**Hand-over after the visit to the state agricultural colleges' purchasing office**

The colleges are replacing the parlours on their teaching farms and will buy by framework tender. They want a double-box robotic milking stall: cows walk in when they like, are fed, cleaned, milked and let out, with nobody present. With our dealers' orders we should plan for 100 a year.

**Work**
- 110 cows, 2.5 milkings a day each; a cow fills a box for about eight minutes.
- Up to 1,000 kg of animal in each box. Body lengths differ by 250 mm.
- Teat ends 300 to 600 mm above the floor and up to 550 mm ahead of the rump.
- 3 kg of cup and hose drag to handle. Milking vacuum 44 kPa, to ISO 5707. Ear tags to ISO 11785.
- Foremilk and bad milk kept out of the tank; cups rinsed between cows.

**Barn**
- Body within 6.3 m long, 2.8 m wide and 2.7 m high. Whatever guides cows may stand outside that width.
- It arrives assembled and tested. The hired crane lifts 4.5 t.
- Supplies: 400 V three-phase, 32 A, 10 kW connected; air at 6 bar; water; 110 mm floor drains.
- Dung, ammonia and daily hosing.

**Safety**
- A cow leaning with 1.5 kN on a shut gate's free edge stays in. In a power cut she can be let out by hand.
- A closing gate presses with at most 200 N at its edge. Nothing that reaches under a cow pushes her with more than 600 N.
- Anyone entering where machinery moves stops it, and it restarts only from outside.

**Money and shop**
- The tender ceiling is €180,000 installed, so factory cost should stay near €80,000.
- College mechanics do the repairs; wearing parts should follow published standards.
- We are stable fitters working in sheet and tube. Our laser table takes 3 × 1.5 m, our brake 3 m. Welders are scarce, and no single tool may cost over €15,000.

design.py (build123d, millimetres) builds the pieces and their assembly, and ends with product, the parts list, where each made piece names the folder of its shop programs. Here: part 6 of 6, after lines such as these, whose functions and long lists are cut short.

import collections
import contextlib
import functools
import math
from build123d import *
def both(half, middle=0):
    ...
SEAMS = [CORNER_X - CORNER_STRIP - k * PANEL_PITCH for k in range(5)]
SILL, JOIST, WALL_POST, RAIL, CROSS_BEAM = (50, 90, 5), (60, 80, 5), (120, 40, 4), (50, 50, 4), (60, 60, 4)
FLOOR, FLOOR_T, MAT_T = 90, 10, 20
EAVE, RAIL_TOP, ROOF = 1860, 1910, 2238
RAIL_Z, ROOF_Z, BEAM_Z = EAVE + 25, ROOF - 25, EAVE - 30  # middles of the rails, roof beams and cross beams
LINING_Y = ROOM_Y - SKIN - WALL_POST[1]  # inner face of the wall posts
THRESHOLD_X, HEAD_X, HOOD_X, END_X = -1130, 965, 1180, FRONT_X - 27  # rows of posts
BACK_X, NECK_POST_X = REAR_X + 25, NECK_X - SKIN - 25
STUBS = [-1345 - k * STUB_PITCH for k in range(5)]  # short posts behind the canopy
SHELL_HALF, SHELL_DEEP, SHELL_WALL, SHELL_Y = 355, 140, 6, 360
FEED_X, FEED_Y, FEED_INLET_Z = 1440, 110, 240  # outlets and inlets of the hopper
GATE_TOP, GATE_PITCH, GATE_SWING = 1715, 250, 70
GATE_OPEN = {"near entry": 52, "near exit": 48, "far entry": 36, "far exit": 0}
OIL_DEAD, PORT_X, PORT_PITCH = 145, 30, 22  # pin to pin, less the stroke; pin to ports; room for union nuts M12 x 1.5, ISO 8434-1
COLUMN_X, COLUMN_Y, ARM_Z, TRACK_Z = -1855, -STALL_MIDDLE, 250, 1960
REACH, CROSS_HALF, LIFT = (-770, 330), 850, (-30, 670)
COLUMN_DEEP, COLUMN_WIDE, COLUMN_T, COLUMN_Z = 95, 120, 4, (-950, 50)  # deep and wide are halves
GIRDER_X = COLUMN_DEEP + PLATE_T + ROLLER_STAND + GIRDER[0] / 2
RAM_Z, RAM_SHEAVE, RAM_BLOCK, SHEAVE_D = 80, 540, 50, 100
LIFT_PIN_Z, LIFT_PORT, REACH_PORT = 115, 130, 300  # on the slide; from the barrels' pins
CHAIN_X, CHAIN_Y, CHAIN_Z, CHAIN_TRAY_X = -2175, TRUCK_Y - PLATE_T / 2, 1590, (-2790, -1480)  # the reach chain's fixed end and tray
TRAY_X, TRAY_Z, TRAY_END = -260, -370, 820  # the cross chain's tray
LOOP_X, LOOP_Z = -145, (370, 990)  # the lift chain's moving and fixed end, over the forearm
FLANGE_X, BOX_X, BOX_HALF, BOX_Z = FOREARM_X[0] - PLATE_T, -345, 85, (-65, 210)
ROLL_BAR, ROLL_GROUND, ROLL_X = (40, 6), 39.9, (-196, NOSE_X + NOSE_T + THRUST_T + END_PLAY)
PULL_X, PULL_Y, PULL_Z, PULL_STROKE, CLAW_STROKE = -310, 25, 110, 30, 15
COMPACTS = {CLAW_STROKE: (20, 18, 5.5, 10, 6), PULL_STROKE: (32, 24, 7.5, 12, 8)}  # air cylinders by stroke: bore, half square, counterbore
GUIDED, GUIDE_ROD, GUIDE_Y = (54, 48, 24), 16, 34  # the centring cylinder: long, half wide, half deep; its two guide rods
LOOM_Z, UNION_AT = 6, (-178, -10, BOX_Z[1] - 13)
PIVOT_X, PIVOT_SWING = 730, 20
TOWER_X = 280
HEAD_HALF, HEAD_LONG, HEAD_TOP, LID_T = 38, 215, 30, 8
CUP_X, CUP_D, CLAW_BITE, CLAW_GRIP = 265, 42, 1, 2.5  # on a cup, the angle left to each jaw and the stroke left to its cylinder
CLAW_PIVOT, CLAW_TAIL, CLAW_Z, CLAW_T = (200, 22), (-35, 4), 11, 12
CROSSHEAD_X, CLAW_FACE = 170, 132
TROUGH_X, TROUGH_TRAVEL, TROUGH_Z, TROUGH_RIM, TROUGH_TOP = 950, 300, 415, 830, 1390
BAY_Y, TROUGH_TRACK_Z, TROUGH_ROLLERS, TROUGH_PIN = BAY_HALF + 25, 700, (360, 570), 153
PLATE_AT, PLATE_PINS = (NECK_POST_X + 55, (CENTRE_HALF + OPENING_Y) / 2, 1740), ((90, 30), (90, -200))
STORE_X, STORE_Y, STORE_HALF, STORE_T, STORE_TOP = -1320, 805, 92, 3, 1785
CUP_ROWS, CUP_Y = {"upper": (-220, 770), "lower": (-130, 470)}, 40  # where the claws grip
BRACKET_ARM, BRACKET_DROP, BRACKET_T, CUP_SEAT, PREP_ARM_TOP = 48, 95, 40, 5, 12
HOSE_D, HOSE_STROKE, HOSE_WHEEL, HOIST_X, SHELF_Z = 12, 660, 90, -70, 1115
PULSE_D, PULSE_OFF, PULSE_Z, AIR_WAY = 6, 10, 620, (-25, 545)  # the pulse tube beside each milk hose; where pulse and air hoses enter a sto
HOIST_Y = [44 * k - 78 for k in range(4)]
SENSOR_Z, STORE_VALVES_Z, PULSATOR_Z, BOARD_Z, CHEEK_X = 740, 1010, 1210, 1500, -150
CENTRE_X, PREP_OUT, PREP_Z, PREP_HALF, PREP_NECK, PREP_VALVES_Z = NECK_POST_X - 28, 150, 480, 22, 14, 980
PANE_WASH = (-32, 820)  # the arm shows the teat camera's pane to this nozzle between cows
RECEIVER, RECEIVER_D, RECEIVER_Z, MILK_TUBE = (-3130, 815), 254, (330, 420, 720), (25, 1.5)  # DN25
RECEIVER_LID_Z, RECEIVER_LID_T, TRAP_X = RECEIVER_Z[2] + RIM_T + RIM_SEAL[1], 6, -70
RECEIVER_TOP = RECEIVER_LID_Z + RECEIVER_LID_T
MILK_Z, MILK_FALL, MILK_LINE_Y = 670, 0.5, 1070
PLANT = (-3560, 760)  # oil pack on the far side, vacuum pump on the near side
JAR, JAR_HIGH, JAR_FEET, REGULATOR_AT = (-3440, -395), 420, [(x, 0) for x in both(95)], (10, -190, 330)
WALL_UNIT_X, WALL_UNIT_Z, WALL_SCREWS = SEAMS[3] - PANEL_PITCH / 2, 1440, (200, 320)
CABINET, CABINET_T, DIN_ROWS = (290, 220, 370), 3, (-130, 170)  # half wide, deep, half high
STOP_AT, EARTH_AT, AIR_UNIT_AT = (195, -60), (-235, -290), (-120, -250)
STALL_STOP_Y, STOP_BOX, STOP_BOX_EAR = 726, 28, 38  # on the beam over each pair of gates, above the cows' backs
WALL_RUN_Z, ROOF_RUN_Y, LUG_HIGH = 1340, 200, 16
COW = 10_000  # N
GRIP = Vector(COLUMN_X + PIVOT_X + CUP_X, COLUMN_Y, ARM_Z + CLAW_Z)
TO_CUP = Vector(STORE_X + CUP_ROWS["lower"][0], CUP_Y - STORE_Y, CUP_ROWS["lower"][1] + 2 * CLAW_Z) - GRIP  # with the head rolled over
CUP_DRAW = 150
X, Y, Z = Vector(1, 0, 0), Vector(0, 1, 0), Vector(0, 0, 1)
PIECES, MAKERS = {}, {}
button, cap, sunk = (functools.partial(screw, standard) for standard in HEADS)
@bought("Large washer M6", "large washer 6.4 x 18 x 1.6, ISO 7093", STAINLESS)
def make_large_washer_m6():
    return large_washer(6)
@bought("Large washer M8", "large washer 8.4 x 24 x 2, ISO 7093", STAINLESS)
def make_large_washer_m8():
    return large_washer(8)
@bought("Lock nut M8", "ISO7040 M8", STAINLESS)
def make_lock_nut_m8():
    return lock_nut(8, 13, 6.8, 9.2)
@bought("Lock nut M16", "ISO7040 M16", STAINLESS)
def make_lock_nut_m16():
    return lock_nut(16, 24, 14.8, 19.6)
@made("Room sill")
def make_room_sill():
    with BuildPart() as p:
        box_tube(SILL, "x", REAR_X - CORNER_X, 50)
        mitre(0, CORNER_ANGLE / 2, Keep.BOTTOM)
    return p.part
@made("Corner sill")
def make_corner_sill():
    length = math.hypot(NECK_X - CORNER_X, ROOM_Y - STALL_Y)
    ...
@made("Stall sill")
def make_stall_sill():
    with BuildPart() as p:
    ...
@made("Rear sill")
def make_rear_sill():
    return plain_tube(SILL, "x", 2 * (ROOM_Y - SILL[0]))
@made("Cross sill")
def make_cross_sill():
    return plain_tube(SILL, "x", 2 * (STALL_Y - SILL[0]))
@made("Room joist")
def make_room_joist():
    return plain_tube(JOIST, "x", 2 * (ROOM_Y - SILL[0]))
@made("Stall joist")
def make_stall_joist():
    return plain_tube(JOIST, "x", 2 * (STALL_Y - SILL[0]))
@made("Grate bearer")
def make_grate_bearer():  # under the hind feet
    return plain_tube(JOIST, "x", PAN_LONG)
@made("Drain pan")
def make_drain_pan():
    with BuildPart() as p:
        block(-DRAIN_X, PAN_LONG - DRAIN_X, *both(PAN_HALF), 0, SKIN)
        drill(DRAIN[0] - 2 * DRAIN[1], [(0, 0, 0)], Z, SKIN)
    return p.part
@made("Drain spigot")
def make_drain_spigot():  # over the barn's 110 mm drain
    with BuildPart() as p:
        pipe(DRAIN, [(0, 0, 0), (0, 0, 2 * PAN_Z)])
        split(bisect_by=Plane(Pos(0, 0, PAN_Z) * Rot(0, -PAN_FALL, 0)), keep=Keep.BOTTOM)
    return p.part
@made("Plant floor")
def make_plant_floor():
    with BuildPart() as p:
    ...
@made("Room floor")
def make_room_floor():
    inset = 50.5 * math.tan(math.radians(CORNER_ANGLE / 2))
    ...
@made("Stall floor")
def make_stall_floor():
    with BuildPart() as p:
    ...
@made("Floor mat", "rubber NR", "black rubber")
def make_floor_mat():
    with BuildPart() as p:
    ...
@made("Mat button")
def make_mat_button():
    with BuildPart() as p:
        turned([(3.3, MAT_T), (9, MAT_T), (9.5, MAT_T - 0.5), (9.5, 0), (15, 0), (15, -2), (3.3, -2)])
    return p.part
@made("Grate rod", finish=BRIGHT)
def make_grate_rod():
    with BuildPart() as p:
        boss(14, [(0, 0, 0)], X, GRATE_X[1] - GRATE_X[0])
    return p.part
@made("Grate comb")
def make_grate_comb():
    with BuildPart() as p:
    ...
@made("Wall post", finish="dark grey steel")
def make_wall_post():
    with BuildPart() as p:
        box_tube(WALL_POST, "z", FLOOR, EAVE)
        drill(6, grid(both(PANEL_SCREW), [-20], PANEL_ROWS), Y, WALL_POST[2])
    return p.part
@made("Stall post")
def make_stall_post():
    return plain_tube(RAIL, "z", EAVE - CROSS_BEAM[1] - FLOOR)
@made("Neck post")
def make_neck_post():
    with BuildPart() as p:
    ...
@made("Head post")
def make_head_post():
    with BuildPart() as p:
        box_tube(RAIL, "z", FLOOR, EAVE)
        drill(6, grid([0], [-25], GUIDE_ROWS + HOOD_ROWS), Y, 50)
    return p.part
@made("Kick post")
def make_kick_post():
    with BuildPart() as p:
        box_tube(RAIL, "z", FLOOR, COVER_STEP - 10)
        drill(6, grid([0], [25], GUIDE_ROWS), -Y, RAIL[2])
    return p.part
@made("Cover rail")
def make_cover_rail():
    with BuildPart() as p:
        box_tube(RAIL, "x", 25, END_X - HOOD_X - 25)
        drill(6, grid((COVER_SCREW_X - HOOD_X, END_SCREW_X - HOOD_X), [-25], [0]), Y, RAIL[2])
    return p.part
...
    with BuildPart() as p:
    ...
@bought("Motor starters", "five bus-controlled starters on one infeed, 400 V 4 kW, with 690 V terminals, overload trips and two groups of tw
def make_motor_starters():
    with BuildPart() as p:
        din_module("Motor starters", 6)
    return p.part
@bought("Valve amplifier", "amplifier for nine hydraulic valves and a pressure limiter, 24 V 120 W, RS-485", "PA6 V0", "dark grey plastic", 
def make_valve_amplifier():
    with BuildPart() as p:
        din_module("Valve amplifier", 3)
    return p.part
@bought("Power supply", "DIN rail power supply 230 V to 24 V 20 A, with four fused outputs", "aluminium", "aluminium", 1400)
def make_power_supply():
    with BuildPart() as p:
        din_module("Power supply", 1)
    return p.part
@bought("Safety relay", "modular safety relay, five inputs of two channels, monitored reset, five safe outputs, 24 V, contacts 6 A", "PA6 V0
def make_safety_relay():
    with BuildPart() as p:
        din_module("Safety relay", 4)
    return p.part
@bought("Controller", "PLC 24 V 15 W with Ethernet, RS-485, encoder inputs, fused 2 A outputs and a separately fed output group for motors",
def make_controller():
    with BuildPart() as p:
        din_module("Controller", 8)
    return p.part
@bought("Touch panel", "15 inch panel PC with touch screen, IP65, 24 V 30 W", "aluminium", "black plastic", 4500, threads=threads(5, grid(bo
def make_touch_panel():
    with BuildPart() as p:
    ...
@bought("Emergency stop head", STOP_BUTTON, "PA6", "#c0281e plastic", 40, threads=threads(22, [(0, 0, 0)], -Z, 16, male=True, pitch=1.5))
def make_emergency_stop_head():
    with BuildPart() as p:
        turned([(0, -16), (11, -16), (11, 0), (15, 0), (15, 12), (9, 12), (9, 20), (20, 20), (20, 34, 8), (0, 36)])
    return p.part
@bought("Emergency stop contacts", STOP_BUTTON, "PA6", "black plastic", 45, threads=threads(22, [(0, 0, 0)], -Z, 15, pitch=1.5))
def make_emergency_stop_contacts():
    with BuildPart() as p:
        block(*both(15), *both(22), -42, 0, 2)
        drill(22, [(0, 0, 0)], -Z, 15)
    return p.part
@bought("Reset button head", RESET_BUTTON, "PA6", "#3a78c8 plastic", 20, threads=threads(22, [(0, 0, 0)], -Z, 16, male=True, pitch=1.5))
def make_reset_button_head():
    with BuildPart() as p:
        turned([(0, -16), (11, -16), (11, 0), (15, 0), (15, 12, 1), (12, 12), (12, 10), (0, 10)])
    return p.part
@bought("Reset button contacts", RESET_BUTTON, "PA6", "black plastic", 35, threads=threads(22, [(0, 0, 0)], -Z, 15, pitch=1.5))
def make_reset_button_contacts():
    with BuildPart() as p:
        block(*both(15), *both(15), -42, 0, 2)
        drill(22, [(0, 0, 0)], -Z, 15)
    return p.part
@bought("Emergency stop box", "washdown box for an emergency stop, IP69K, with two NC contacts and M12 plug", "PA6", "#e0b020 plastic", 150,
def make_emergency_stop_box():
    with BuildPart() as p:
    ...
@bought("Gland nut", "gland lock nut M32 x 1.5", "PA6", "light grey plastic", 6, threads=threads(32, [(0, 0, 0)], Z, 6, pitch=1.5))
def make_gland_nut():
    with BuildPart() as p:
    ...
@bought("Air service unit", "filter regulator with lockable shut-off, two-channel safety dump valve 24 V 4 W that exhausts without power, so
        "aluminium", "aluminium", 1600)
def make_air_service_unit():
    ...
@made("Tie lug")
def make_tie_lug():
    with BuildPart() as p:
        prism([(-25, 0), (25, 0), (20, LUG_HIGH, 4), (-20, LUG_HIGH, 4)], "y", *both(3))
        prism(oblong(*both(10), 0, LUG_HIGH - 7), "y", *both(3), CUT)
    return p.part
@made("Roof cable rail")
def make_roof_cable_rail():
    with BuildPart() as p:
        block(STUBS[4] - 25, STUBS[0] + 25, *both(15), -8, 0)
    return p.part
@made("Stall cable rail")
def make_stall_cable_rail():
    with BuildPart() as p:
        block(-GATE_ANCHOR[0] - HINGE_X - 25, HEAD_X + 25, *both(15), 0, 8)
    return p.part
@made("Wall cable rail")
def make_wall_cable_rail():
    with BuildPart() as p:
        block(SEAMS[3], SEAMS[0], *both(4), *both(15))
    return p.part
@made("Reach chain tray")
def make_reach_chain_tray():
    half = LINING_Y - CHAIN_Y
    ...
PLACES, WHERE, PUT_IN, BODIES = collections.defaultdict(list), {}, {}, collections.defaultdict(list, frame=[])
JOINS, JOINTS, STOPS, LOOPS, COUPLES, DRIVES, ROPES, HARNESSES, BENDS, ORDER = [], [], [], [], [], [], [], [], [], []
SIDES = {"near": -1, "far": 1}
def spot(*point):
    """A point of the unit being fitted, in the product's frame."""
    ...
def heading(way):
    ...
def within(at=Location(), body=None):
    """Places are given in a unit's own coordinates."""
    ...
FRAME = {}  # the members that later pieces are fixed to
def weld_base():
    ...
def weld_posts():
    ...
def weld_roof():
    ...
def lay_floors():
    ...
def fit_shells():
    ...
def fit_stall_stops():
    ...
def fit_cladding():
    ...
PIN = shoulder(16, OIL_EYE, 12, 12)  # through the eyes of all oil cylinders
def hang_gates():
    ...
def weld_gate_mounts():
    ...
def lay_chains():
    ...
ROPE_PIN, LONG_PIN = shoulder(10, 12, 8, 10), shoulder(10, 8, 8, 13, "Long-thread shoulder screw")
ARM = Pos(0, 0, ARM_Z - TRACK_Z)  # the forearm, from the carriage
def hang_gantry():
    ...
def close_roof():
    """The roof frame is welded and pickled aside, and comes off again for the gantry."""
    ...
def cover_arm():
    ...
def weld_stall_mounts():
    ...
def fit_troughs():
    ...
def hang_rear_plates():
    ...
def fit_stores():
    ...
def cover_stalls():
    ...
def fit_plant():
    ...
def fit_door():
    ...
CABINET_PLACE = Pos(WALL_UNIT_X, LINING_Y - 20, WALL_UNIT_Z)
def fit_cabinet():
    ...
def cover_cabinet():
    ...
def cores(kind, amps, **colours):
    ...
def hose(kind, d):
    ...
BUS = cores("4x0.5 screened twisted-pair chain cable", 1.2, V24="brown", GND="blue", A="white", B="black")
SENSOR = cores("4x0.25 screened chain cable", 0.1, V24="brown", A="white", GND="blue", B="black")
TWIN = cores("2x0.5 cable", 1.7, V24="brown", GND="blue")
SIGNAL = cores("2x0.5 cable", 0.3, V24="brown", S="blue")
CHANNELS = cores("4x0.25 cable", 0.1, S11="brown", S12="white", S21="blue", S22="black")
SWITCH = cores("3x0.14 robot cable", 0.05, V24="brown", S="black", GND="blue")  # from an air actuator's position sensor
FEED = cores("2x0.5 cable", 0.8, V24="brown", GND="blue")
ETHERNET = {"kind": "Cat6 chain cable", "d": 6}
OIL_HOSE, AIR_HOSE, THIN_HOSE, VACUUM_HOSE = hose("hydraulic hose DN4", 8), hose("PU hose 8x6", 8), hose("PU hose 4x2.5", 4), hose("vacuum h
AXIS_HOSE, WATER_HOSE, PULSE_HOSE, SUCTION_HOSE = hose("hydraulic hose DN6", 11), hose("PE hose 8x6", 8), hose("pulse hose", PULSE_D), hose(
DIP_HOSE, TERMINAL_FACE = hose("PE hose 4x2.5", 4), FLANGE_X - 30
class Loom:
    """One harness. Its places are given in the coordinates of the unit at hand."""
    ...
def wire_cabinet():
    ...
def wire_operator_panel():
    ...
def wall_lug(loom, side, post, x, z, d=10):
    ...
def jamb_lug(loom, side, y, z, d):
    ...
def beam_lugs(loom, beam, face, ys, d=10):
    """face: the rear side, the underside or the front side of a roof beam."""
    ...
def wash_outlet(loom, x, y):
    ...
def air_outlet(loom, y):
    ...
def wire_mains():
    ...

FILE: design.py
def wire_arm():
    loom = Loom("Arm")
    above = loom.gland()
    signals, network = loom.socket("Controller", 80, 1, "pluggable 3.81 12"), loom.socket("Controller", 125, 1, "RJ45")
    for plug in (signals, network):
        loom.run(plug, above)
    gather = loom.run(above, (-3130, 1030, 1880), loom.tie(FRAME["Reach anchor"], (CHAIN_TRAY_X[0] + 25, CHAIN_Y, CHAIN_Z + 21), X))
    oil, air = loom.end("oil", FRAME["plant", 1], "fitting", (PLANT[0] + 130, PLANT[1] + 190, FLOOR + 430), Z, Y, pitch=PORT_PITCH), air_outlet(loom, 25)
    loom.run(oil, *(loom.lug(FRAME["wall", 1][3], (SEAMS[3] + 60, LINING_Y + 12, z), X, Z, 26) for z in (950, 1200)), (-3090, 1065, 1400), gather)
    loom.run(air, gather)
    wash = wash_outlet(loom, 100, 220)  # water and teat dip
    loom.run(wash, (STUBS[3] + 20, -720, ROOF - 110), *beam_lugs(loom, 3, 1, (-500, 100, 700), 8), (-3020, 1000, 1900), gather)
    bridge = loom.chain("Reach", 34, gather)
    with within(Pos(COLUMN_X, 0, TRACK_Z)):
        ram, x = FRAME["cross"][0], -GIRDER_X - 17
        loom.branch(AXIS_HOSE, oil, bridge, (-275, 1025, 0), loom.end("cross", ram, "fitting", (x, RAM_PORT_Y - 10, RAM_Z), -X, Z, pitch=PORT_PITCH), count=2)
        loom.branch(SENSOR, signals, bridge, (-290, 1040, 0), loom.end("cross sensor", ram, "M8 4", (x, RAM_PORT_Y + 8, RAM_Z), -X))
        carriage = loom.chain("Cross", 25.5, bridge, *(loom.tie(FRAME["Cross anchor"], (TRAY_X, y, TRAY_Z + 16), -Y) for y in (700, 380)))
    with within(Pos(COLUMN_X, COLUMN_Y, TRACK_Z)):
        loom.cylinder("lift", oil, signals, carriage, face=-Z, kind=AXIS_HOSE, port=LIFT_PORT)
        down = [loom.lug(FRAME["column"], (0, COLUMN_WIDE, z), Y, Z, 16) for z in (-280, -760)]
        slide = loom.chain("Lift", 16, carriage, (-130, 160, -125), *down, (-85, 138, -875))
        with within(ARM):
            valves, top = FRAME["wrist valves"], TERMINAL_Z + 35
            loom.branch(BUS, signals, slide, loom.end("valves", valves, "M12 4", (FLANGE_X - 17, -49, top), Z))
            loom.branch(AIR_HOSE, air, slide, loom.end("inlet", valves, "fitting", (FLANGE_X - 39, -52, top - 2), Z))
            loom.branch(DIP_HOSE, wash, slide, (UNION_AT[0] + 2, -62, BOX_Z[1] + 4), loom.end("dip", FRAME["dip union"], "fitting", Vector(UNION_AT) - (0, 15, 8), -Y))
            camera = loom.end("depth camera", FRAME["depth camera"], "M12 8", (TOWER_X - 20, -22, 100), -X)
            lugs = [loom.lug(FRAME["forearm"], (x, -45, z), -Y, X, d) for x, z, d in ((-20, 25, 9), (90, 25, 9), (420, 0, 4))]
            loom.branch(ETHERNET, network, slide, (LOOP_X - 24, -74, 215), (LOOP_X - 18, -72, 100), (FLANGE_X, -FLANGE_WAY[0], FLANGE_WAY[1]), *lugs[:2], camera)
            outlet = loom.end("camera feed", valves, "M8 3", (TERMINAL_FACE, -32, 97), -X, fitted_in_place=True)
            loom.run(outlet, (FLANGE_X - 85, -52, 82), (FLANGE_X, 4 - FLANGE_WAY[0], FLANGE_WAY[1] - 4), lugs[0])
            loom.branch(FEED, outlet, lugs[1], loom.end("camera power", FRAME["depth camera"], "M8 3", (TOWER_X - 20, -22, 72), -X))
            loom.branch(THIN_HOSE, wash, *lugs[1:], (500, -52, 52), loom.end("camera nozzle", FRAME["camera nozzle"], "fitting", (WASH_NOZZLE_X - 8, 0, 53), -X))


def short_hose(name, kind, a, b, *via, count=1, after=None):
    loom = Loom(name, after)
    first, last = (loom.end(key, on, "fitting", *where, pitch=12) for key, (on, *where) in (("a", a), ("b", b)))
    loom.branch(kind, first, first, *via, last, count=count)


def wire_wrist():
    def sensor(name, kind, socket, at, out, *via):
        loom = Loom(f"{name.capitalize()} sensor")
        plug = loom.input(name, valves, (TERMINAL_FACE, *socket), -X)
        loom.branch(kind, plug, plug, *via, loom.end("sensor", FRAME[name][0], "lead", at, out))

    with within(Pos(COLUMN_X, COLUMN_Y, ARM_Z)):
        valves, back, swivel, centring = FRAME["wrist valves"], FLANGE_X - 48, FLANGE_X - 58, BRACKET_X + 5 + 2 * GUIDED[2]
        short_hose("Centring air", THIN_HOSE, (valves, (TERMINAL_FACE, 0, 86), -X), (FRAME["centring"][0], (centring, 0, 96), X), after=FRAME["centring"][0])  # the rod's side, which lifts the plate
        short_hose("Centring release air", THIN_HOSE, (valves, (back, 7, 122), -X), (FRAME["centring"][0], (centring, 0, 122), X))
        sensor("centring", SWITCH, (14, 97), (centring, 12, 102), X)
        sensor("swivel", SENSOR, (21, 80), (swivel, 40, -20), -X, (swivel - 42, 30, 30))
        for hand_name, side in (("right", -1), ("left", 1)):
            pull, flank = f"{hand_name} pull", side * (PULL_Y + COMPACTS[PULL_STROKE][1])
            short_hose(f"Roll {hand_name} air", THIN_HOSE, (valves, (TERMINAL_FACE, 40 * side, 78), -X), (FRAME["swivel"][0], (swivel, 35 * side, 26), -X), after=valves)
            short_hose(f"{pull.capitalize()} air", THIN_HOSE, (valves, (back, 49 * side, 128), -X), (FRAME[pull][0], (PULL_X, flank, 128), Y * side), (PULL_X + 38, 72 * side, 128))
            sensor(pull, SWITCH, (48 * side, 97), (PULL_X + 14, flank, 116), Y * side, (PULL_X + 45, 70 * side, 110))

        loom = Loom("Wrist", "@head")
        outlets = loom.end("outlets", valves, "fitting", (FLANGE_X - 18, 52, TERMINAL_Z + 35), Z, X, pitch=12)
        dip, claws = loom.end("dip", FRAME["dip union"], "fitting", Vector(UNION_AT) + (0, 15, -8), Y), loom.input("claws", valves, (TERMINAL_FACE, 31, 97), -X)
        hub = loom.end("depth camera", FRAME["depth camera"], "M12 8", (TOWER_X - 20, 22, 100), -X, fitted_in_place=True)
        fork = loom.run(outlets, (-178, 72, 176), loom.lug(FRAME["pivot bracket"], (ROLL_X[0] - 24, 22, UNION_AT[2]), -Z, Y))
        loom.run(dip, (UNION_AT[0] - 20, 48, 183), fork)
        loom.run(claws, (-205, 36, 125), (-215, 50, 160), fork)
        loom.run(fork, (-216, 78, 135), (FLANGE_X, *FLANGE_WAY), *(loom.lug(FRAME["forearm"], (x, 45, 25), Y, X, 3) for x in (-20, 90)), hub)
        mouth = loom.hold({"by": FRAME["grommet"], "at": spot(ROLL_X[1] + 4, 0, LOOM_Z), "along": heading(X)})
        loom.run(fork, (ROLL_X[0] - 24, -20, 130), (ROLL_X[0] - 27, -10, 42), (ROLL_X[0] + 5, 0, LOOM_Z), (200, 0, LOOM_Z), mouth)
        loom.branch(DIP_HOSE, dip, mouth, loom.end("teat nozzle", FRAME["teat nozzle"], "fitting", (PIVOT_X + NOZZLE_X, 0, -EAR), Z))
        with within(Pos(PIVOT_X, 0, 0)):
            cylinder, rear = FRAME["claw cylinder"][0], CLAW_FACE - 37 - CLAW_STROKE
            loom.branch(THIN_HOSE, outlets, mouth, loom.end("claws", cylinder, "fitting", (rear, 0, CLAW_Z - 8), -X, Y, pitch=12), count=2)
            loom.branch(SWITCH, claws, mouth, loom.end("claw sensor", cylinder, "lead", (rear, 13, CLAW_Z + 4), -X))
            with within(CAMERA_PLACE):
                camera = loom.end("teat camera", FRAME["teat camera"], "solder", (86, 0, 15), -X, after="@head lid")
            seal = loom.hold({"by": FRAME["camera grommet"], "at": spot(CABLE_HOLE_X, 0, HEAD_HALF + 4), "along": heading(Z), "after": "@head lid"})
            loom.branch({"kind": "USB robot cable", "d": 3, "amps": 0.4}, hub, mouth, (CABLE_HOLE_X - 25, 0, 14), seal, camera)


def wire_stalls():
    loom = Loom("Stalls")
    signals = loom.socket("Controller", -25, 1, "D-sub 50")
    oil = loom.end("oil", FRAME["plant", 1], "fitting", (PLANT[0] + 130, PLANT[1] - 90, FLOOR + 430), Z, Y, pitch=PORT_PITCH)
    roof = [loom.tie(FRAME["roof run"], (STUBS[4] + 130 + 420 * k, ROOF_RUN_Y, ROOF - 84), X) for k in range(6)]
    over_stalls = [loom.tie(FRAME["stall run"], (x, 0, RAIL_TOP + 8 + r), X) for x, r in ((-530, 23), (-100, 19), (330, 19), (880, 13))]
    first, = beam_lugs(loom, 4, 1, [560], 24)
    loom.run(signals, loom.gland(), first, roof[0])
    loom.run(oil, *(jamb_lug(loom, 1, 30, z, 46) for z in (1160, 1640)), roof[0])
    loom.run(*roof, (THRESHOLD_X - 30, ROOF_RUN_Y - 20, ROOF - 95), *over_stalls)
    loom.cylinder("reach", oil, signals, roof[0], face=Y, kind=AXIS_HOSE, port=REACH_PORT)
    stops = loom.socket("Safety relay", 25, 1, "pluggable 3.81 8")
    loom.run(stops, loom.gland("Stall stops"), first)
    post = [loom.lug(FRAME["head", 0][1], (END_X - 25, 0, z), -X, Z, d) for z, d in ((1620, 26), (1450, 23), (560, 23))]
    loom.run(over_stalls[-1], (1050, 10, 1900), (HOOD_X, 50, 1825), *post)
    for name, side in SIDES.items():
        loom.cylinder(f"{name} entry gate", oil, signals, over_stalls[0], (-440, side * 45, RAIL_Z), (-525, side * 85, EAVE - 44), kind=AXIS_HOSE)
        beam = [loom.lug(FRAME["beams"][1], (CROSS_BEAM[0] / 2, side * y, BEAM_Z), X, Y, 5) for y in (180, 520)]
        plug = loom.end(f"{name} stop", FRAME["stall stop", side], "M12 4", (CROSS_BEAM[0] / 2 + STOP_BOX, side * (STALL_STOP_Y - STOP_BOX), BEAM_Z), -Y * side)
        loom.branch(CHANNELS, stops, over_stalls[1], (30, side * 70, RAIL_Z + 15), *beam, plug)
        loom.cylinder(f"{name} exit gate", oil, signals, over_stalls[2], kind=AXIS_HOSE)
        loom.cylinder(f"{name} trough", oil, signals, post[-1], face=Y)
        for k, (feeder, y) in enumerate(zip(FRAME["feeders", side], both(FEED_Y, side * SHELL_Y))):
            loom.branch(TWIN, signals, post[0], loom.end(f"{name} feeder {k + 1}", feeder, "M12 4", (FEED_X + 80, y, RAIL_TOP - 190), -Z))
        y = side * (BAY_Y - 100)
        under = [loom.lug(FRAME["bowl", side], (TROUGH_X + x, y, TROUGH_Z), -Z, X, 5) for x in (330, 56)]
        loom.branch(SENSOR, signals, post[-1], *under, loom.end(f"{name} reader", FRAME["reader", side], "lead", (TROUGH_X - 12, y, TROUGH_Z + 17), -Z))

def wire_store(name, side):
    loom, out, title = Loom(f"{name.capitalize()} store"), Y * side, name.capitalize()
    air = air_outlet(loom, 12.5 * side - 12.5)
    wall = [loom.tie(FRAME["wall run", side], (x, side * (LINING_Y - 22), WALL_RUN_Z), X) for x in (-2850, -2400, -1980, -1680)]
    water = wash_outlet(loom, 60, 200 + 90 * side)
    if side > 0:
        signals = loom.socket("Controller", 110, -1, "pluggable 3.81 14", -85)
        loom.run(signals, (WALL_UNIT_X + 250, 1010, WALL_UNIT_Z + DIN_ROWS[0]), loom.gland(), (-3050, 1050, 1050), wall[0])
        loom.run(air, wall[0])
        loom.run(water, *beam_lugs(loom, 3, 0, (-600, -100, 650), 17), loom.lug(FRAME["wall", 1][3], (SEAMS[3] + 60, LINING_Y + 12, 1600), X, Z, 17), wall[0])
    else:
        signals, plant, above = loom.socket("Controller", -110, 1, "pluggable 3.81 14"), loom.socket("Controller", -110, 1, "pluggable 3.81 6", -105), loom.gland()
        roof = beam_lugs(loom, 3, -1, (650, 0, -650), 19)
        loom.run(plant, above)
        loom.run(signals, above, roof[0])
        loom.run(air, wall_lug(loom, 1, 3, 42, 1650, 8), roof[0])
        down = loom.run(*roof, wall_lug(loom, -1, 3, 42, 1650, 25))
        loom.run(water, down, wall[0])
        loom.branch(BUS, plant, down, loom.end("wash valves", FRAME["heater"], "M12 4", (WALL_UNIT_X + 90, 44 - LINING_Y, WALL_UNIT_Z + 40), X))
        sensor = loom.end("vacuum sensor", FRAME["regulator"], "M8 3", WHERE[FRAME["regulator"]].position + (50, 0, 45), X)
        loom.branch(SIGNAL, plant, down, *(wall_lug(loom, -1, 3, 42, z, 5) for z in (1250, 980)), (SEAMS[3] - 110, -1020, 560), sensor)
    lid, pump = Vector(RECEIVER[0], side * RECEIVER[1], RECEIVER_TOP), FRAME["milk pump", side]
    with within(WHERE[FRAME["trap", side]]):
        vacuum = loom.end("vacuum", FRAME["trap", side], "fitting", TRAP_BRANCH, Y)  # on the pump's side of the float: no pulsator air enters the receiver
    loom.run(vacuum, wall[0])
    by_wall = (-2970, side * 1065, 1080)  # clear of the column
    loom.branch(WATER_HOSE, water, wall[0], by_wall, loom.end("spray ball", FRAME["spray ball", side], "fitting", lid + (-TRAP_X, 0, 25), Z))
    loom.branch(SIGNAL, signals, wall[0], by_wall, loom.end("level probe", FRAME["probe", side], "M12 4", lid + Z * 70, Z))
    diverter = loom.end("diverter", pump, "M8 4", (RECEIVER[0], side * (RECEIVER[1] + 40), FLOOR + 155), out)
    loom.branch(cores("4x0.25 cable", 0.3, TANK="brown", BUCKET="white", GND="blue", SHUT="black"), signals, wall[0], (RECEIVER[0] + 120, side * 1010, 700), diverter)
    with within(Pos(STORE_X, side * (STORE_Y + STORE_HALF + STORE_T), 0)):
        on_cheek = lambda x, z, off=0: (x, side * off, z)
        lug = lambda x, z, d: loom.lug(FRAME["cheek", side], on_cheek(x, z), out, Z, d)
        valves, pulsator, top = FRAME["store valves", side], FRAME["pulsator", side], STORE_VALVES_Z + 35
        last = loom.run(*wall)
        loom.branch(BUS, signals, last, loom.gland((side, "J1")), loom.board(side, "J1"))
        drop = loom.run(last, lug(-55, 1200, 19))
        wash = loom.run(drop, lug(-60, 900, 14))
        for row, (x, z) in CUP_ROWS.items():
            loom.branch(WATER_HOSE, water, wash, loom.end(row, FRAME[f"{name} {row} bracket"][0], "fitting", on_cheek(x + BRACKET_ARM, z - BRACKET_DROP, 46), out))
        loom.branch(BUS, signals, drop, loom.end("valves", valves, "M12 4", on_cheek(CHEEK_X + 45, top, 19), Z))
        loom.branch(AIR_HOSE, air, drop, loom.end("inlet", valves, "fitting", on_cheek(CHEEK_X + 20, top, 19), Z))
        loom.branch(SUCTION_HOSE, vacuum, last, loom.end("pulsator", pulsator, "fitting", on_cheek(CHEEK_X, PULSATOR_Z, 62), out))

        loom = Loom(f"{title} pulsator")
        coils = cores("5x0.34 cable", 0.5, VCOIL="brown", **{f"P{k + 1}": colour for k, colour in enumerate(("white", "blue", "black", "grey"))})
        loom.branch(coils, loom.board(side, "J2"), "J2", loom.gland((side, "J2")), loom.end("pulsator", pulsator, "M12 5", on_cheek(CHEEK_X, PULSATOR_Z + 38, 25), Z))
        loom = Loom(f"{title} pulses", pulsator)
        outlets = loom.end("outlets", pulsator, "fitting", on_cheek(CHEEK_X - 20, PULSATOR_Z - 38, 50), -Z, X, pitch=12)
        loom.branch(PULSE_HOSE, outlets, outlets, lug(-95, 800, 14), loom.end("inlets", FRAME["sensors", side], "fitting", on_cheek(MILK_X, PULSE_Z, -STORE_T - 2), out, X, pitch=7), count=4)
        loom = Loom(f"{title} quarters")
        nets = [f"{kind}{k + 1}" for kind in "VQ" for k in range(4)]
        quarters = cores("10x0.25 cable", 0.35, VCOIL="brown", **dict(zip(nets, ("white", "green", "yellow", "grey", "pink", "red", "black", "violet"))), GND="blue")
        sensors = loom.end("sensors", FRAME["sensors", side], "M12 12", on_cheek(MILK_X, MILK_Z + 32, -STORE_T - 2), out)
        loom.branch(quarters, loom.board(side, "J3"), "J3", loom.gland((side, "J3")), lug(-25, 1120, 8), lug(-25, 880, 8), sensors)

        loom = Loom(f"{title} store air", FRAME["hoist", side, 3][0][0])
        outlets = loom.end("outlets", valves, "fitting", on_cheek(CHEEK_X, STORE_VALVES_Z - 35, 22), -Z, X, pitch=12, after=valves)
        lugs = lug(-140, 830, 17), lug(-105, 640, 15)
        inputs = {key: loom.input(key, valves, on_cheek(CHEEK_X - 40 + 16 * k, STORE_VALVES_Z - 35, 8), -Z, after=valves) for k, key in enumerate((*CUP_ROWS, 1, 2, 3, 4))}
        for plug in inputs.values():
            loom.run(plug, lugs[0])
        inside = loom.run(outlets, *lugs, loom.tie(None, on_cheek(*AIR_WAY), -out))
        for (row, (x, z)), tie in zip(CUP_ROWS.items(), lugs):
            swivel = FRAME[f"{name} {row} bracket"][0]
            loom.branch(THIN_HOSE, outlets, tie, loom.end(row, swivel, "fitting", on_cheek(x + BRACKET_ARM, z - BRACKET_DROP + 25, 25), Z, X, pitch=12, after=swivel), count=2)
            loom.branch(SWITCH, inputs[row], tie, loom.end(f"{row} sensor", swivel, "lead", on_cheek(x + BRACKET_ARM, z - BRACKET_DROP + 25, 10), Z, after=swivel))
        for k, y in enumerate(HOIST_Y):
            barrel, foot = FRAME["hoist", side, k][0][0], Vector(HOIST_X + 13.5, y - side * (STORE_HALF + STORE_T), SHELF_Z - HOSE_STROKE - 45)
            loom.branch(THIN_HOSE, outlets, inside, loom.end(f"lift {k + 1}", barrel, "fitting", foot, X))
            loom.branch(SWITCH, inputs[k + 1], inside, loom.end(f"lift {k + 1} sensor", barrel, "M8 3", foot + Z * 40, X, exit=heading(Z), keyed="numbered sleeves", fitted_in_place=True))

        loom = Loom(f"{title} plate air")
        outlets = loom.end("outlets", valves, "fitting", on_cheek(CHEEK_X + 56, STORE_VALVES_Z, 20), X, Z, pitch=12)
        rise = loom.run(outlets, on_cheek(-5, 1150, 45), lug(-12, 1380, 12))
        tilt = loom.input("rear plate", valves, on_cheek(CHEEK_X, top, 19), Z)
        loom.run(tilt, on_cheek(-30, 1160, 50), rise)
        top_lug = loom.run(rise, lug(-12, 1680, 12))
    beam = [loom.lug(FRAME["beams"][0], (PLATE_AT[0] + 15, side * y, EAVE - CROSS_BEAM[1]), -Z, Y, 12) for y in (520, 300)]
    loom.run(top_lug, (NECK_POST_X - 10, side * 650, 1782), *beam)
    loom.cylinder(f"{name} rear plate", outlets, tilt, beam[1], (PLATE_AT[0] + 110, side * 130, 1820), kind=THIN_HOSE)
    if side < 0:
        down = [loom.lug(FRAME["centre panel"], (CENTRE_X, -60, z), -X, Z, d) for z, d in ((1600, 10), (1200, 10), (700, 7))]
        swivel = loom.end("swivel", FRAME["preparation cup"][0], "fitting", (CENTRE_X - PREP_OUT, -55, PREP_Z + 25), Z, X, pitch=12)
        loom.branch(THIN_HOSE, outlets, beam[1], (NECK_POST_X, -190, 1782), *down, swivel, count=2)
        bus = loom.end("bus", valves, "M12 4", (STORE_X + CHEEK_X - 40, -STORE_Y - STORE_HALF - STORE_T - 19, top), Z)
        loom.run(bus, rise)
        swing = loom.input("swivel", valves, (STORE_X + CHEEK_X - 18, -STORE_Y - STORE_HALF - STORE_T - 19, top), Z)
        loom.run(swing, rise)
        loom.branch(SWITCH, swing, down[2], loom.end("swivel sensor", FRAME["preparation cup"][0], "lead", (CENTRE_X - PREP_OUT, -68, PREP_Z + 25), Z))
        loom.branch(BUS, bus, down[1], loom.end("preparation", FRAME["preparation valves"], "M12 4", (CENTRE_X - 20, -14, PREP_VALVES_Z + 60), Z))


def lay_vacuum_hoses():
    spigot = lambda side: (FRAME["trap", side], (RECEIVER[0] + TRAP_X, side * RECEIVER[1], RECEIVER_TOP + TRAP_HIGH), Z)
    outlet = lambda y: (FRAME["plant", -1], (PLANT[0] + 135, y - PLANT[1] - 60, FLOOR + 520), Z)
    short_hose("Near vacuum", VACUUM_HOSE, outlet(-30), spigot(-1))
    loom = Loom("Far vacuum")
    first, last = (loom.end(key, on, "fitting", *where) for key, (on, *where) in (("a", outlet(30)), ("b", spigot(1))))
    up, down = ([jamb_lug(loom, side, -30, z, 25) for z in (1150, 1650)[::-side]] for side in (-1, 1))
    loom.branch(VACUUM_HOSE, first, first, *up, *beam_lugs(loom, 4, -1, [0], 25), *down, last)
    for name, side in SIDES.items():
        diverter = (FRAME["milk pump", side], (RECEIVER[0] + 55, side * (RECEIVER[1] - 40), FLOOR + 130), -Y * side)
        short_hose(f"{name.capitalize()} separation", hose("milk hose", 20), diverter, (FRAME["bucket", side], (RECEIVER[0], side * 230, FLOOR + 405), Z))


def lay_service_hoses():
    for name, side in SIDES.items():
        for line, x in (("milk", 40), ("drain", -40)):  # wash water and rejected milk go to the drain
            loom = Loom(f"{name.capitalize()} {line}")
            pump = loom.end("pump", FRAME["milk pump", side], "fitting", (RECEIVER[0] + x, side * (RECEIVER[1] + 40), FLOOR + 130), Y * side)
            loom.branch(hose("milk hose", 22), pump, pump, loom.site(f"{name} {line}"))
    jar, top, valves = FRAME["jar"], Vector(*JAR, FLOOR + JAR_HIGH), FRAME["preparation valves"]
    short_hose("Jar vacuum", SUCTION_HOSE, (jar, top + (40, -30, 0), Z), (FRAME["plant", -1], (PLANT[0] + 185, -PLANT[1] - 45, FLOOR + 520), Z))
    short_hose("Pane wash", THIN_HOSE, (valves, (CENTRE_X - 12, -18, PREP_VALVES_Z - 60), -Z), (FRAME["pane nozzle"], (CENTRE_X - 8, PANE_WASH[0], PANE_WASH[1] + 8), Z))
    loom = Loom("Foremilk drain")
    pump = loom.end("pump", jar, "fitting", (JAR[0] - 75, JAR[1], FLOOR + 100), -X)
    loom.branch(hose("drain hose", 16), pump, pump, loom.site("foremilk drain"))
    loom = Loom("Water")
    site, inlet = loom.site("water"), loom.end("heater", FRAME["heater"], "fitting", (WALL_UNIT_X - 20, 115 - LINING_Y, WALL_UNIT_Z - 380), -Z)
    loom.branch(hose("water hose", 20), site, site, *(wall_lug(loom, -1, 4, 30, z, 20) for z in (350, 700)), inlet)
    loom = Loom("Air")
    site, lug = loom.site("air"), wall_lug(loom, 1, 3, 0, 480, 12)
    with within(CABINET_PLACE):
        inlet = loom.end("regulator", FRAME["air unit"], "fitting", (CABINET[0] + 34, AIR_UNIT_AT[0] - 60, AIR_UNIT_AT[1] + 17.5), -Y)
    loom.branch(hose("PU hose 12x8", 12), site, site, lug, inlet)
    loom = Loom("Preparation")
    water, suction = wash_outlet(loom, -40, 280), loom.end("waste jar", jar, "fitting", top - X * 40, Z)
    roof = [loom.lug(beam, (x, -ROOF_RUN_Y, ROOF - 50), -Z, X, 17) for beam, x in zip(FRAME["roof"][::-1], STUBS[::-1]) if x != STUBS[3]]
    jamb, pump = [jamb_lug(loom, -1, 30, z, 16) for z in (1150, 1650)], loom.end("drain pump", jar, "M8 3", top + Y * 40, Z)
    loom.run(suction, *jamb, roof[0])
    loom.run(pump, jamb[0])
    loom.run(water, roof[0])
    last = loom.run(*roof, (CENTRE_X - 20, -100, RAIL_TOP + 60), *(loom.lug(FRAME["centre panel"], (CENTRE_X, 45, z), -X, Z, 17) for z in (1680, 1300)))
    loom.branch(FEED, pump, last, loom.end("pump output", valves, "M8 3", (CENTRE_X - 44, -14, PREP_VALVES_Z + 60), Z))
    for kind, source, x in ((WATER_HOSE, water, 20), (SUCTION_HOSE, suction, 44)):
        loom.branch(kind, source, last, loom.end(f"from {source}", FRAME["preparation valves"], "fitting", (CENTRE_X - x, 12, PREP_VALVES_Z + 60), Z))


def lay_harnesses():
    wire_cabinet()
    wire_operator_panel()
    wire_mains()
    wire_arm()
    wire_wrist()
    wire_stalls()
    for name, side in SIDES.items():
        wire_store(name, side)
    lay_vacuum_hoses()
    lay_service_hoses()


def fit_all():
    weld_base()
    weld_posts()
    weld_roof()
    weld_gate_mounts()
    weld_stall_mounts()
    fit_shells()
    fit_troughs()
    hang_rear_plates()
    lay_floors()
    fit_stall_stops()
    hang_gates()
    fit_stores()
    hang_gantry()
    lay_chains()
    fit_plant()
    close_roof()
    fit_cabinet()
    cover_arm()
    cover_stalls()
    cover_cabinet()
    fit_door()
    fit_cladding()
    lay_harnesses()

def copies(name):
    return [at * MAKERS[name]() for at in PLACES[name]]


if __name__ == "__main__":
    fit_all()
    assembly = Compound(children=[
        *copies("Rear sill"),  # Rear sill
        *copies("Room sill"),  # Room sill
        *copies("Corner sill"),  # Corner sill
        *copies("Stall sill"),  # Stall sill
        *copies("Cross sill"),  # Cross sill
        *copies("Room joist"),  # Room joist
        *copies("Stall joist"),  # Stall joist
        *copies("Grate bearer"),  # Grate bearer
        *copies("Drain pan"),  # Drain pan
        *copies("Drain spigot"),  # Drain spigot
        *copies("Plant floor"),  # Plant floor
        *copies("Room floor"),  # Room floor
        *copies("Stall floor"),  # Stall floor
        *copies("Wall post"),  # Wall post
        *copies("Door jamb"),  # Door jamb
        *copies("Neck post"),  # Neck post
        *copies("Stall post"),  # Stall post
        *copies("Kick post"),  # Kick post
        *copies("Head post"),  # Head post
        *copies("Cover rail"),  # Cover rail
        *copies("Divider low rear bar"),  # Divider low rear bar
        *copies("Divider rear bar"),  # Divider rear bar
        *copies("Divider stile"),  # Divider stile
        *copies("Divider short bar"),  # Divider short bar
        *copies("Divider low front bar"),  # Divider low front bar
        *copies("Divider front bar"),  # Divider front bar
        *copies("Cross beam"),  # Cross beam
        *copies("Gate beam"),  # Gate beam
        *copies("Fascia rail"),  # Fascia rail
        *copies("Eave rail"),  # Eave rail
        *copies("Outrigger"),  # Outrigger
        *copies("Stub post"),  # Stub post
        *copies("Roof rail"),  # Roof rail
        *copies("Canopy bracket"),  # Canopy bracket
        *copies("Fascia post"),  # Fascia post
        *copies("Far fascia rail"),  # Far fascia rail
        *copies("Far eave rail"),  # Far eave rail
        *copies("Rear rail"),  # Rear rail
        *copies("Stall tie"),  # Stall tie
        *copies("Head wall"),  # Head wall
        *copies("Feed deck"),  # Feed deck
        *copies("Bulkhead"),  # Bulkhead
        *copies("Edge trim"),  # Edge trim
        *copies("Stay post"),  # Stay post
        *copies("Stay post cap"),  # Stay post cap
        *copies("Post lug"),  # Post lug
        *copies("Hinge rib"),  # Hinge rib
        *copies("Spacer tube"),  # Spacer tube
        *copies("Hinge plate"),  # Hinge plate
        *copies("Pin boss"),  # Pin boss
        *copies("Trough track"),  # Trough track
        *copies("Bay tie"),  # Bay tie
        *copies("Rear plate lug"),  # Rear plate lug
        *copies("Outer plate lug"),  # Outer plate lug
        *copies("Inner stop tab"),  # Inner stop tab
        *copies("Outer stop tab"),  # Outer stop tab
        *copies("Shell stay"),  # Shell stay
        *copies("Wall cable rail"),  # Wall cable rail
        *copies("Wall rail"),  # Wall rail
        *copies("Reach chain tray"),  # Reach chain tray
        *copies("Stall cable rail"),  # Stall cable rail
        *copies("Door hinge pin"),  # Door hinge pin
        *copies("Head shell"),  # Head shell
        *copies("Rivet nut M6"),  # Rivet nut M6
        *copies("Large washer M6"),  # Large washer M6
        *copies("Button screw M6x20"),  # Button screw M6x20
        *copies("Button screw M6x12"),  # Button screw M6x12
        *copies("Feed hopper"),  # Feed hopper
        *copies("Button screw M6x25"),  # Button screw M6x25
        *copies("Feed funnel"),  # Feed funnel
        *copies("Funnel spout"),  # Funnel spout
        *copies("Hopper lid"),  # Hopper lid
        *copies("Trough cylinder barrel"),  # Trough cylinder barrel
        *copies("Trough cylinder rod"),  # Trough cylinder rod
        *copies("Shoulder screw 16x20"),  # Shoulder screw 16x20
        *copies("Trough bowl"),  # Trough bowl
        *copies("Trough front"),  # Trough front
        *copies("Trough doubler"),  # Trough doubler
        *copies("Pin pad"),  # Pin pad
        *copies("Trough cheek"),  # Trough cheek
        *copies("Trough roller bar"),  # Trough roller bar
        *copies("Track roller"),  # Track roller
        *copies("Lock nut M16"),  # Lock nut M16
        *copies("Transponder reader"),  # Transponder reader
        *copies("Feed dispenser"),  # Feed dispenser
        *copies("Button screw M6x10"),  # Button screw M6x10
        *copies("Feed hood"),  # Feed hood
        *copies("Flanged bush 16x12"),  # Flanged bush 16x12
        *copies("Rubber buffer"),  # Rubber buffer
        *copies("Rear plate"),  # Rear plate
        *copies("Rear plate rib"),  # Rear plate rib
        *copies("Dung gutter"),  # Dung gutter
        *copies("Rear plate doubler"),  # Rear plate doubler
        *copies("Long-thread shoulder screw 16x16"),  # Long-thread shoulder screw 16x16
        *copies("Long-thread shoulder screw 16x20"),  # Long-thread shoulder screw 16x20
        *copies("Plate cylinder barrel"),  # Plate cylinder barrel
        *copies("Plate cylinder rod"),  # Plate cylinder rod
        *copies("Far rear plate"),  # Far rear plate
        *copies("Floor mat"),  # Floor mat
        *copies("Mat button"),  # Mat button
        *copies("Button screw M6x30"),  # Button screw M6x30
        *copies("Grate rod"),  # Grate rod
        *copies("Grate comb"),  # Grate comb
        *copies("Emergency stop box"),  # Emergency stop box
        *copies("Button screw M5x10"),  # Button screw M5x10
        *copies("Emergency stop head"),  # Emergency stop head
        *copies("Entry hinge bow"),  # Entry hinge bow
        *copies("Entry long bar"),  # Entry long bar
        *copies("Entry short bar"),  # Entry short bar
        *copies("Lug strap"),  # Lug strap
        *copies("Entry free bow"),  # Entry free bow
        *copies("Lug web"),  # Lug web
        *copies("Lug plate"),  # Lug plate
        *copies("Gate collar"),  # Gate collar
        *copies("Wing stile"),  # Wing stile
        *copies("Wing bar"),  # Wing bar
        *copies("Wing bow"),  # Wing bow
        *copies("Wing lug"),  # Wing lug
        *copies("Tee clamp half"),  # Tee clamp half
        *copies("Button screw M8x65"),  # Button screw M8x65
        *copies("Lock nut M8"),  # Lock nut M8
        *copies("Gate bearing half"),  # Gate bearing half
        *copies("Large washer M8"),  # Large washer M8
        *copies("Cap screw M8x70"),  # Cap screw M8x70
        *copies("Gate cylinder barrel"),  # Gate cylinder barrel
        *copies("Gate cylinder rod"),  # Gate cylinder rod
        *copies("Exit hinge bow"),  # Exit hinge bow
        *copies("Exit long bar"),  # Exit long bar
        *copies("Exit short bar"),  # Exit short bar
        *copies("Exit lower bow"),  # Exit lower bow
        *copies("Exit upper bow"),  # Exit upper bow
        *copies("Wing stay"),  # Wing stay
        *copies("Stay plug"),  # Stay plug
        *copies("Rod end"),  # Rod end
        *copies("Thin nut M16"),  # Thin nut M16
        *copies("Store back"),  # Store back
        *copies("Store cheek"),  # Store cheek
        *copies("Hoist shelf"),  # Hoist shelf
        *copies("Store stay"),  # Store stay
        *copies("Stay tab"),  # Stay tab
        *copies("Store foot"),  # Store foot
        *copies("Hose rail"),  # Hose rail
        *copies("Quarter sensor block"),  # Quarter sensor block
        *copies("Blanking plug"),  # Blanking plug
        *copies("Small grommet"),  # Small grommet
        *copies("Hose cylinder barrel"),  # Hose cylinder barrel
        *copies("Hose cylinder rod"),  # Hose cylinder rod
        *copies("Rod nut"),  # Rod nut
        *copies("Roller carrier"),  # Roller carrier
        *copies("Hose roller"),  # Hose roller
        *copies("Shoulder screw 10x20"),  # Shoulder screw 10x20
        *copies("Cup holder"),  # Cup holder
        *copies("Button screw M5x16"),  # Button screw M5x16
        *copies("Cup shell"),  # Cup shell
        *copies("Cup liner"),  # Cup liner
        *copies("Cup bracket"),  # Cup bracket
        *copies("Wash jet"),  # Wash jet
        *copies("Set screw M8x16"),  # Set screw M8x16
        *copies("Bracket swivel housing"),  # Bracket swivel housing
        *copies("Bracket swivel shaft"),  # Bracket swivel shaft
        *copies("Cap screw M5x50"),  # Cap screw M5x50
        *copies("Set screw M6x16"),  # Set screw M6x16
        *copies("Flanged bush 10x7"),  # Flanged bush 10x7
        *copies("Bracket pivot screw 10x8"),  # Bracket pivot screw 10x8
        *copies("Valve terminal"),  # Valve terminal
        *copies("Cap screw M6x12"),  # Cap screw M6x12
        *copies("Pulsator"),  # Pulsator
        *copies("Board box"),  # Board box
        *copies("Small cable gland"),  # Small cable gland
        *copies("Board standoff"),  # Board standoff
        *copies("Stall board"),  # Stall board
        *copies("Cap screw M3x6"),  # Cap screw M3x6
        *copies("Cap screw M8x16"),  # Cap screw M8x16
        *copies("Hose guide"),  # Hose guide
        *copies("Button screw M6x16"),  # Button screw M6x16
        *copies("Far cup bracket"),  # Far cup bracket
        *copies("Centre panel"),  # Centre panel
        *copies("Preparation lug"),  # Preparation lug
        *copies("Preparation cup arm"),  # Preparation cup arm
        *copies("Preparation valves"),  # Preparation valves
        *copies("Spray nozzle"),  # Spray nozzle
        *copies("Girder"),  # Girder
        *copies("Girder cap"),  # Girder cap
        *copies("Cross track"),  # Cross track
        *copies("Rope anchor"),  # Rope anchor
        *copies("Tray hanger"),  # Tray hanger
        *copies("Cross chain tray"),  # Cross chain tray
        *copies("Rope tensioner"),  # Rope tensioner
        *copies("Column"),  # Column
        *copies("Lift track"),  # Lift track
        *copies("Column lip"),  # Column lip
        *copies("Carriage plate"),  # Carriage plate
        *copies("Cross chain driver"),  # Cross chain driver
        *copies("Lift chain anchor"),  # Lift chain anchor
        *copies("Column yoke"),  # Column yoke
        *copies("Lift hanger"),  # Lift hanger
        *copies("Lift slide"),  # Lift slide
        *copies("Slide back"),  # Slide back
        *copies("Slide foot"),  # Slide foot
        *copies("Slide gusset"),  # Slide gusset
        *copies("Lift cylinder barrel"),  # Lift cylinder barrel
        *copies("Lift cylinder rod"),  # Lift cylinder rod
        *copies("Shoulder screw 10x12"),  # Shoulder screw 10x12
        *copies("Mast"),  # Mast
        *copies("Mast plate"),  # Mast plate
        *copies("Cross ram rod"),  # Cross ram rod
        *copies("Cross ram barrel"),  # Cross ram barrel
        *copies("End truck"),  # End truck
        *copies("Cap screw M10x20"),  # Cap screw M10x20
        *copies("Rope sheave"),  # Rope sheave
        *copies("Reach chain driver"),  # Reach chain driver
        *copies("Reach track"),  # Reach track
        *copies("Track stop"),  # Track stop
        *copies("Countersunk screw M6x16"),  # Countersunk screw M6x16
        *copies("Track shim"),  # Track shim
        *copies("Cap screw M8x12"),  # Cap screw M8x12
        *copies("Forearm"),  # Forearm
        *copies("Forearm pad"),  # Forearm pad
        *copies("Nose plate"),  # Nose plate
        *copies("Rear flange"),  # Rear flange
        *copies("Lift chain stay"),  # Lift chain stay
        *copies("Lift chain driver"),  # Lift chain driver
        *copies("Pivot drive bracket"),  # Pivot drive bracket
        *copies("Tapped pulley arm"),  # Tapped pulley arm
        *copies("Sheath stop"),  # Sheath stop
        *copies("Dip union"),  # Dip union
        *copies("Flanged bush 40x16"),  # Flanged bush 40x16
        *copies("Nose bearing"),  # Nose bearing
        *copies("Countersunk screw M6x40"),  # Countersunk screw M6x40
        *copies("Roll seal"),  # Roll seal
        *copies("Roll swivel housing"),  # Roll swivel housing
        *copies("Roll swivel rotor"),  # Roll swivel rotor
        *copies("Cap screw M6x16"),  # Cap screw M6x16
        *copies("Depth camera"),  # Depth camera
        *copies("Deflector nozzle"),  # Deflector nozzle
        *copies("Roll bar"),  # Roll bar
        *copies("Fork back"),  # Fork back
        *copies("Fork ear"),  # Fork ear
        *copies("Stop post"),  # Stop post
        *copies("Hose grommet"),  # Hose grommet
        *copies("Teat nozzle"),  # Teat nozzle
        *copies("Button screw M4x10"),  # Button screw M4x10
        *copies("Thrust washer"),  # Thrust washer
        *copies("Bar grommet"),  # Bar grommet
        *copies("Head body"),  # Head body
        *copies("Short cylinder body"),  # Short cylinder body
        *copies("Short cylinder rod"),  # Short cylinder rod
        *copies("Rod stud"),  # Rod stud
        *copies("Crosshead"),  # Crosshead
        *copies("Toggle link"),  # Toggle link
        *copies("Shoulder screw 5x4"),  # Shoulder screw 5x4
        *copies("Claw finger"),  # Claw finger
        *copies("Flanged bush 8x5.5"),  # Flanged bush 8x5.5
        *copies("Cap screw M4x40"),  # Cap screw M4x40
        *copies("Shoulder screw 8x14"),  # Shoulder screw 8x14
        *copies("Shoulder screw 6x4"),  # Shoulder screw 6x4
        *copies("Head lid"),  # Head lid
        *copies("Camera wedge"),  # Camera wedge
        *copies("Camera grommet"),  # Camera grommet
        *copies("Cap screw M4x16"),  # Cap screw M4x16
        *copies("Teat camera"),  # Teat camera
        *copies("Line laser"),  # Line laser
        *copies("Cap screw M4x50"),  # Cap screw M4x50
        *copies("Camera gasket"),  # Camera gasket
        *copies("Camera housing"),  # Camera housing
        *copies("Camera window"),  # Camera window
        *copies("Cap screw M4x65"),  # Cap screw M4x65
        *copies("Long-thread shoulder screw 10x8"),  # Long-thread shoulder screw 10x8
        *copies("Shoulder screw 10x8"),  # Shoulder screw 10x8
        *copies("Centring cylinder body"),  # Centring cylinder body
        *copies("Centring cylinder rod"),  # Centring cylinder rod
        *copies("Pull cylinder body"),  # Pull cylinder body
        *copies("Pull cylinder rod"),  # Pull cylinder rod
        *copies("Cap screw M4x45"),  # Cap screw M4x45
        *copies("Rope nipple"),  # Rope nipple
        *copies("Centring plate"),  # Centring plate
        *copies("Pivot pulley"),  # Pivot pulley
        *copies("Shoulder screw 8x10"),  # Shoulder screw 8x10
        *copies("Reach energy chain"),  # Reach energy chain
        *copies("Chain end bracket"),  # Chain end bracket
        *copies("Button screw M4x6"),  # Button screw M4x6
        *copies("Cross energy chain"),  # Cross energy chain
        *copies("Lift energy chain"),  # Lift energy chain
        *copies("Floor grommet"),  # Floor grommet
        *copies("Cap screw M6x10"),  # Cap screw M6x10
        *copies("Vacuum pump"),  # Vacuum pump
        *copies("Milk pump"),  # Milk pump
        *copies("Receiver shell"),  # Receiver shell
        *copies("Receiver cone"),  # Receiver cone
        *copies("Receiver spigot"),  # Receiver spigot
        *copies("Receiver rim"),  # Receiver rim
        *copies("Inlet stub"),  # Inlet stub
        *copies("Receiver leg"),  # Receiver leg
        *copies("Pipe coupling"),  # Pipe coupling
        *copies("Milk line"),  # Milk line
        *copies("Receiver gasket"),  # Receiver gasket
        *copies("Receiver lid"),  # Receiver lid
        *copies("Spray ball"),  # Spray ball
        *copies("Sanitary trap"),  # Sanitary trap
        *copies("Level probe"),  # Level probe
        *copies("Star knob"),  # Star knob
        *copies("Separation bucket"),  # Separation bucket
        *copies("Oil pack"),  # Oil pack
        *copies("Vacuum regulator"),  # Vacuum regulator
        *copies("Waste jar"),  # Waste jar
        *copies("Water heater"),  # Water heater
        *copies("Roof cable rail"),  # Roof cable rail
        *copies("Roof beam"),  # Roof beam
        *copies("Beam foot"),  # Beam foot
        *copies("Reach cylinder barrel"),  # Reach cylinder barrel
        *copies("Reach cylinder rod"),  # Reach cylinder rod
        *copies("Cabinet body"),  # Cabinet body
        *copies("Cabinet end"),  # Cabinet end
        *copies("Cable gland 19"),  # Cable gland 19
        *copies("Cable gland 18"),  # Cable gland 18
        *copies("Cable gland 16"),  # Cable gland 16
        *copies("Cable gland 5"),  # Cable gland 5
        *copies("Gland nut"),  # Gland nut
        *copies("Cable gland 14"),  # Cable gland 14
        *copies("Cable gland 25"),  # Cable gland 25
        *copies("Cable gland 10"),  # Cable gland 10
        *copies("Cable gland 13"),  # Cable gland 13
        *copies("DIN rail"),  # DIN rail
        *copies("Button screw M5x6"),  # Button screw M5x6
        *copies("Mains unit"),  # Mains unit
        *copies("Motor starters"),  # Motor starters
        *copies("Valve amplifier"),  # Valve amplifier
        *copies("Power supply"),  # Power supply
        *copies("Safety relay"),  # Safety relay
        *copies("Controller"),  # Controller
        *copies("Cap screw M6x8"),  # Cap screw M6x8
        *copies("Air service unit"),  # Air service unit
        *copies("Column cover"),  # Column cover
        *copies("Rear box cover"),  # Rear box cover
        *copies("Rear box side"),  # Rear box side
        *copies("Tower roof"),  # Tower roof
        *copies("Tower side"),  # Tower side
        *copies("Kick wall"),  # Kick wall
        *copies("Store cover"),  # Store cover
        *copies("Board box lid"),  # Board box lid
        *copies("Cabinet cover"),  # Cabinet cover
        *copies("Cabinet gasket"),  # Cabinet gasket
        *copies("Button screw M8x16"),  # Button screw M8x16
        *copies("Emergency stop contacts"),  # Emergency stop contacts
        *copies("Door switch"),  # Door switch
        *copies("Cap screw M5x30"),  # Cap screw M5x30
        *copies("Door pane"),  # Door pane
        *copies("Door hinge leaf"),  # Door hinge leaf
        *copies("Door handle"),  # Door handle
        *copies("Door actuator"),  # Door actuator
        *copies("Button screw M6x35"),  # Button screw M6x35
        *copies("Wall panel"),  # Wall panel
        *copies("Corner panel"),  # Corner panel
        *copies("Rear panel"),  # Rear panel
        *copies("Side cover"),  # Side cover
        *copies("Corner cover"),  # Corner cover
        *copies("Cap screw M10x16"),  # Cap screw M10x16
        *copies("Fascia"),  # Fascia
        *copies("Fascia end"),  # Fascia end
        *copies("Canopy"),  # Canopy
        *copies("Canopy cap"),  # Canopy cap
        *copies("Soffit"),  # Soffit
        *copies("Rear canopy"),  # Rear canopy
        *copies("Rear soffit"),  # Rear soffit
        *copies("Far corner panel"),  # Far corner panel
        *copies("Far rear panel"),  # Far rear panel
        *copies("Touch panel"),  # Touch panel
        *copies("Reset button head"),  # Reset button head
        *copies("Reset button contacts"),  # Reset button contacts
        *copies("Far side cover"),  # Far side cover
        *copies("Far corner cover"),  # Far corner cover
        *copies("Far fascia"),  # Far fascia
        *copies("Far fascia end"),  # Far fascia end
        *copies("Far canopy"),  # Far canopy
        *copies("Far soffit"),  # Far soffit
        *copies("Far rear canopy"),  # Far rear canopy
        *copies("Far rear soffit"),  # Far rear soffit
        *copies("Gable"),  # Gable
        *copies("Room fan"),  # Room fan
        *copies("Roof sheet"),  # Roof sheet
        *copies("Rear roof sheet"),  # Rear roof sheet
        *copies("Tie lug"),  # Tie lug
    ])
    product = {
        "name": "Double-box robotic milking stall", "yearly": 100,
        "pieces": {name: entry for name, entry in PIECES.items() if PLACES[name]},
        "bodies": BODIES, "joins": JOINS, "joints": JOINTS, "stops": STOPS, "loops": LOOPS, "couples": COUPLES, "drives": DRIVES,
        # 400 V 3~, 18 A, from the site through the mains unit (harness Supply), which earths frame, cabinet and cover by a wire each.
        # The motor starters take 15.5 A, and feed by harnesses Motors and Far motors:
        #   oil pack 4.8 A, vacuum pump 4.8 A, water heater 2.9 A and two milk pumps of 1.5 A.
        # 24 V, 20 A, from the power supply: controller with the bus nodes, cameras and touch panel 8.5 A, room fan (harness Door),
        #   and through the safety relay 9 A: valve amplifier 5 A, augers 3.4 A (two at a time, harness Auger feed), air dump valve.
        # Oil from the oil pack: reach, cross, lift, four gates and two troughs. Their valves and the arm's pressure limiter: valve amplifier, harness Oil valves.
        #   Their stroke sensors: the controller's encoder inputs, harnesses Arm and Stalls, which also carry their hoses.
        #   Gates open at 35 bar (590 N m) and close at 12 bar (122 N at the edge). In a stall the limiter holds reach and cross to 500 N,
        #   and gives the lift, which moves alone there, 30 bar.
        #   The gates of a stall are interlocked by their stroke sensors: only one at a time opens past 55 degrees, so that the wing's stay clears the exit gate.
        # Air, 6 bar, from the barn by the air service unit: roll, pivot, centring and claws by the wrist's valve terminal (harnesses Arm and Wrist);
        #   hose lifts, cup brackets, rear plates and preparation cup by each store's terminal (harnesses Near store and Far store).
        #   Each of the 20 air actuators reports to an input of its own terminal.
        # Pulsator, quarter valves and quarter sensors: the stall boards, J2 and J3. Feeders and tag readers: controller, harness Stalls.
        # Milk: cup, quarter block, milk line, receiver, pump, and to the barn's tank, a bucket or the drain. Foremilk: preparation valves, waste jar, drain.
        # Vacuum, 44 kPa: pump with regulator, interceptor, then traps and receivers, pulsators (from the traps' dry side) and waste jar.
        #   Level probes, diverters and vacuum sensor: controller, by the stores' harnesses. The preparation cup's valves: bus, harness Near plate air.
        # Wash unit, switched by the bus in harness Near store: wash jets and spray balls (the stores' harnesses), preparation cup and pane nozzle
        #   (harness Preparation), depth camera's nozzle and teat dip (harnesses Arm and Wrist).
        # Cameras: 24 V from the wrist's terminal and Ethernet to the depth camera (harness Arm); 5 V and data from there to the teat camera by USB (harness Wrist).
        # Four stop buttons (cabinet, rear wall, one over each stall's gates) and the door switch open the safety relay. It stops the oil pack, cuts the
        #   valve amplifier and the augers, exhausts the air (harness Air dump) and tells the controller. The buttons also stop pumps and heater; the door
        #   leaves them running. Only the reset button outside the room arms it again (harness Panel).
        "cables": ROPES, "harnesses": HARNESSES, "bends": BENDS, "order": ORDER,
        "tools": [{"on": FRAME["claw"], "at": list(GRIP), "payload_kg": 3}],
        "carries": [{"on": [f"Floor mat-{k}"], "newtons": COW} for k in (1, 2)],
        "spec": {"grams": 4_000_000, "volts": 400, "watts": 10_000,
                 "flows": [{"of": "milk", "bar": 0.44, "bore": 20, "in": [STORE_X + MILK_X, side * (STORE_Y + STORE_HALF), MILK_Z],
                            "out": [RECEIVER[0], side * RECEIVER[1], RECEIVER_Z[0] - 10]} for side in SIDES.values()]},
        "show": [{"move": {"near entry gate": GATE_SWING - GATE_OPEN["near entry"], "near exit gate": -GATE_OPEN["near exit"]}, "seconds": 0.8},
                 {"move": {"near entry gate": -GATE_OPEN["near entry"], "near trough": 200, "near rear plate": 8, "reach": 200}, "seconds": 1},
                 {"move": {"pivot": PIVOT_SWING, "lift": 100}, "seconds": 0.5},
                 {"move": {"pivot": 0, "reach": REACH[0]}, "seconds": 1},
                 {"move": {"cross": TO_CUP.Y, "lift": TO_CUP.Z, "roll": 180, "claws": CLAW_STROKE, "near lower bracket": 90}, "seconds": 1.1},
                 {"move": {"reach": TO_CUP.X}, "seconds": 0.5},
                 {"move": {"claws": CLAW_GRIP}, "seconds": 0.3},
                 {"move": {"lift": TO_CUP.Z - CUP_DRAW, "near cup 3": CUP_DRAW}, "seconds": 0.8}],
    }
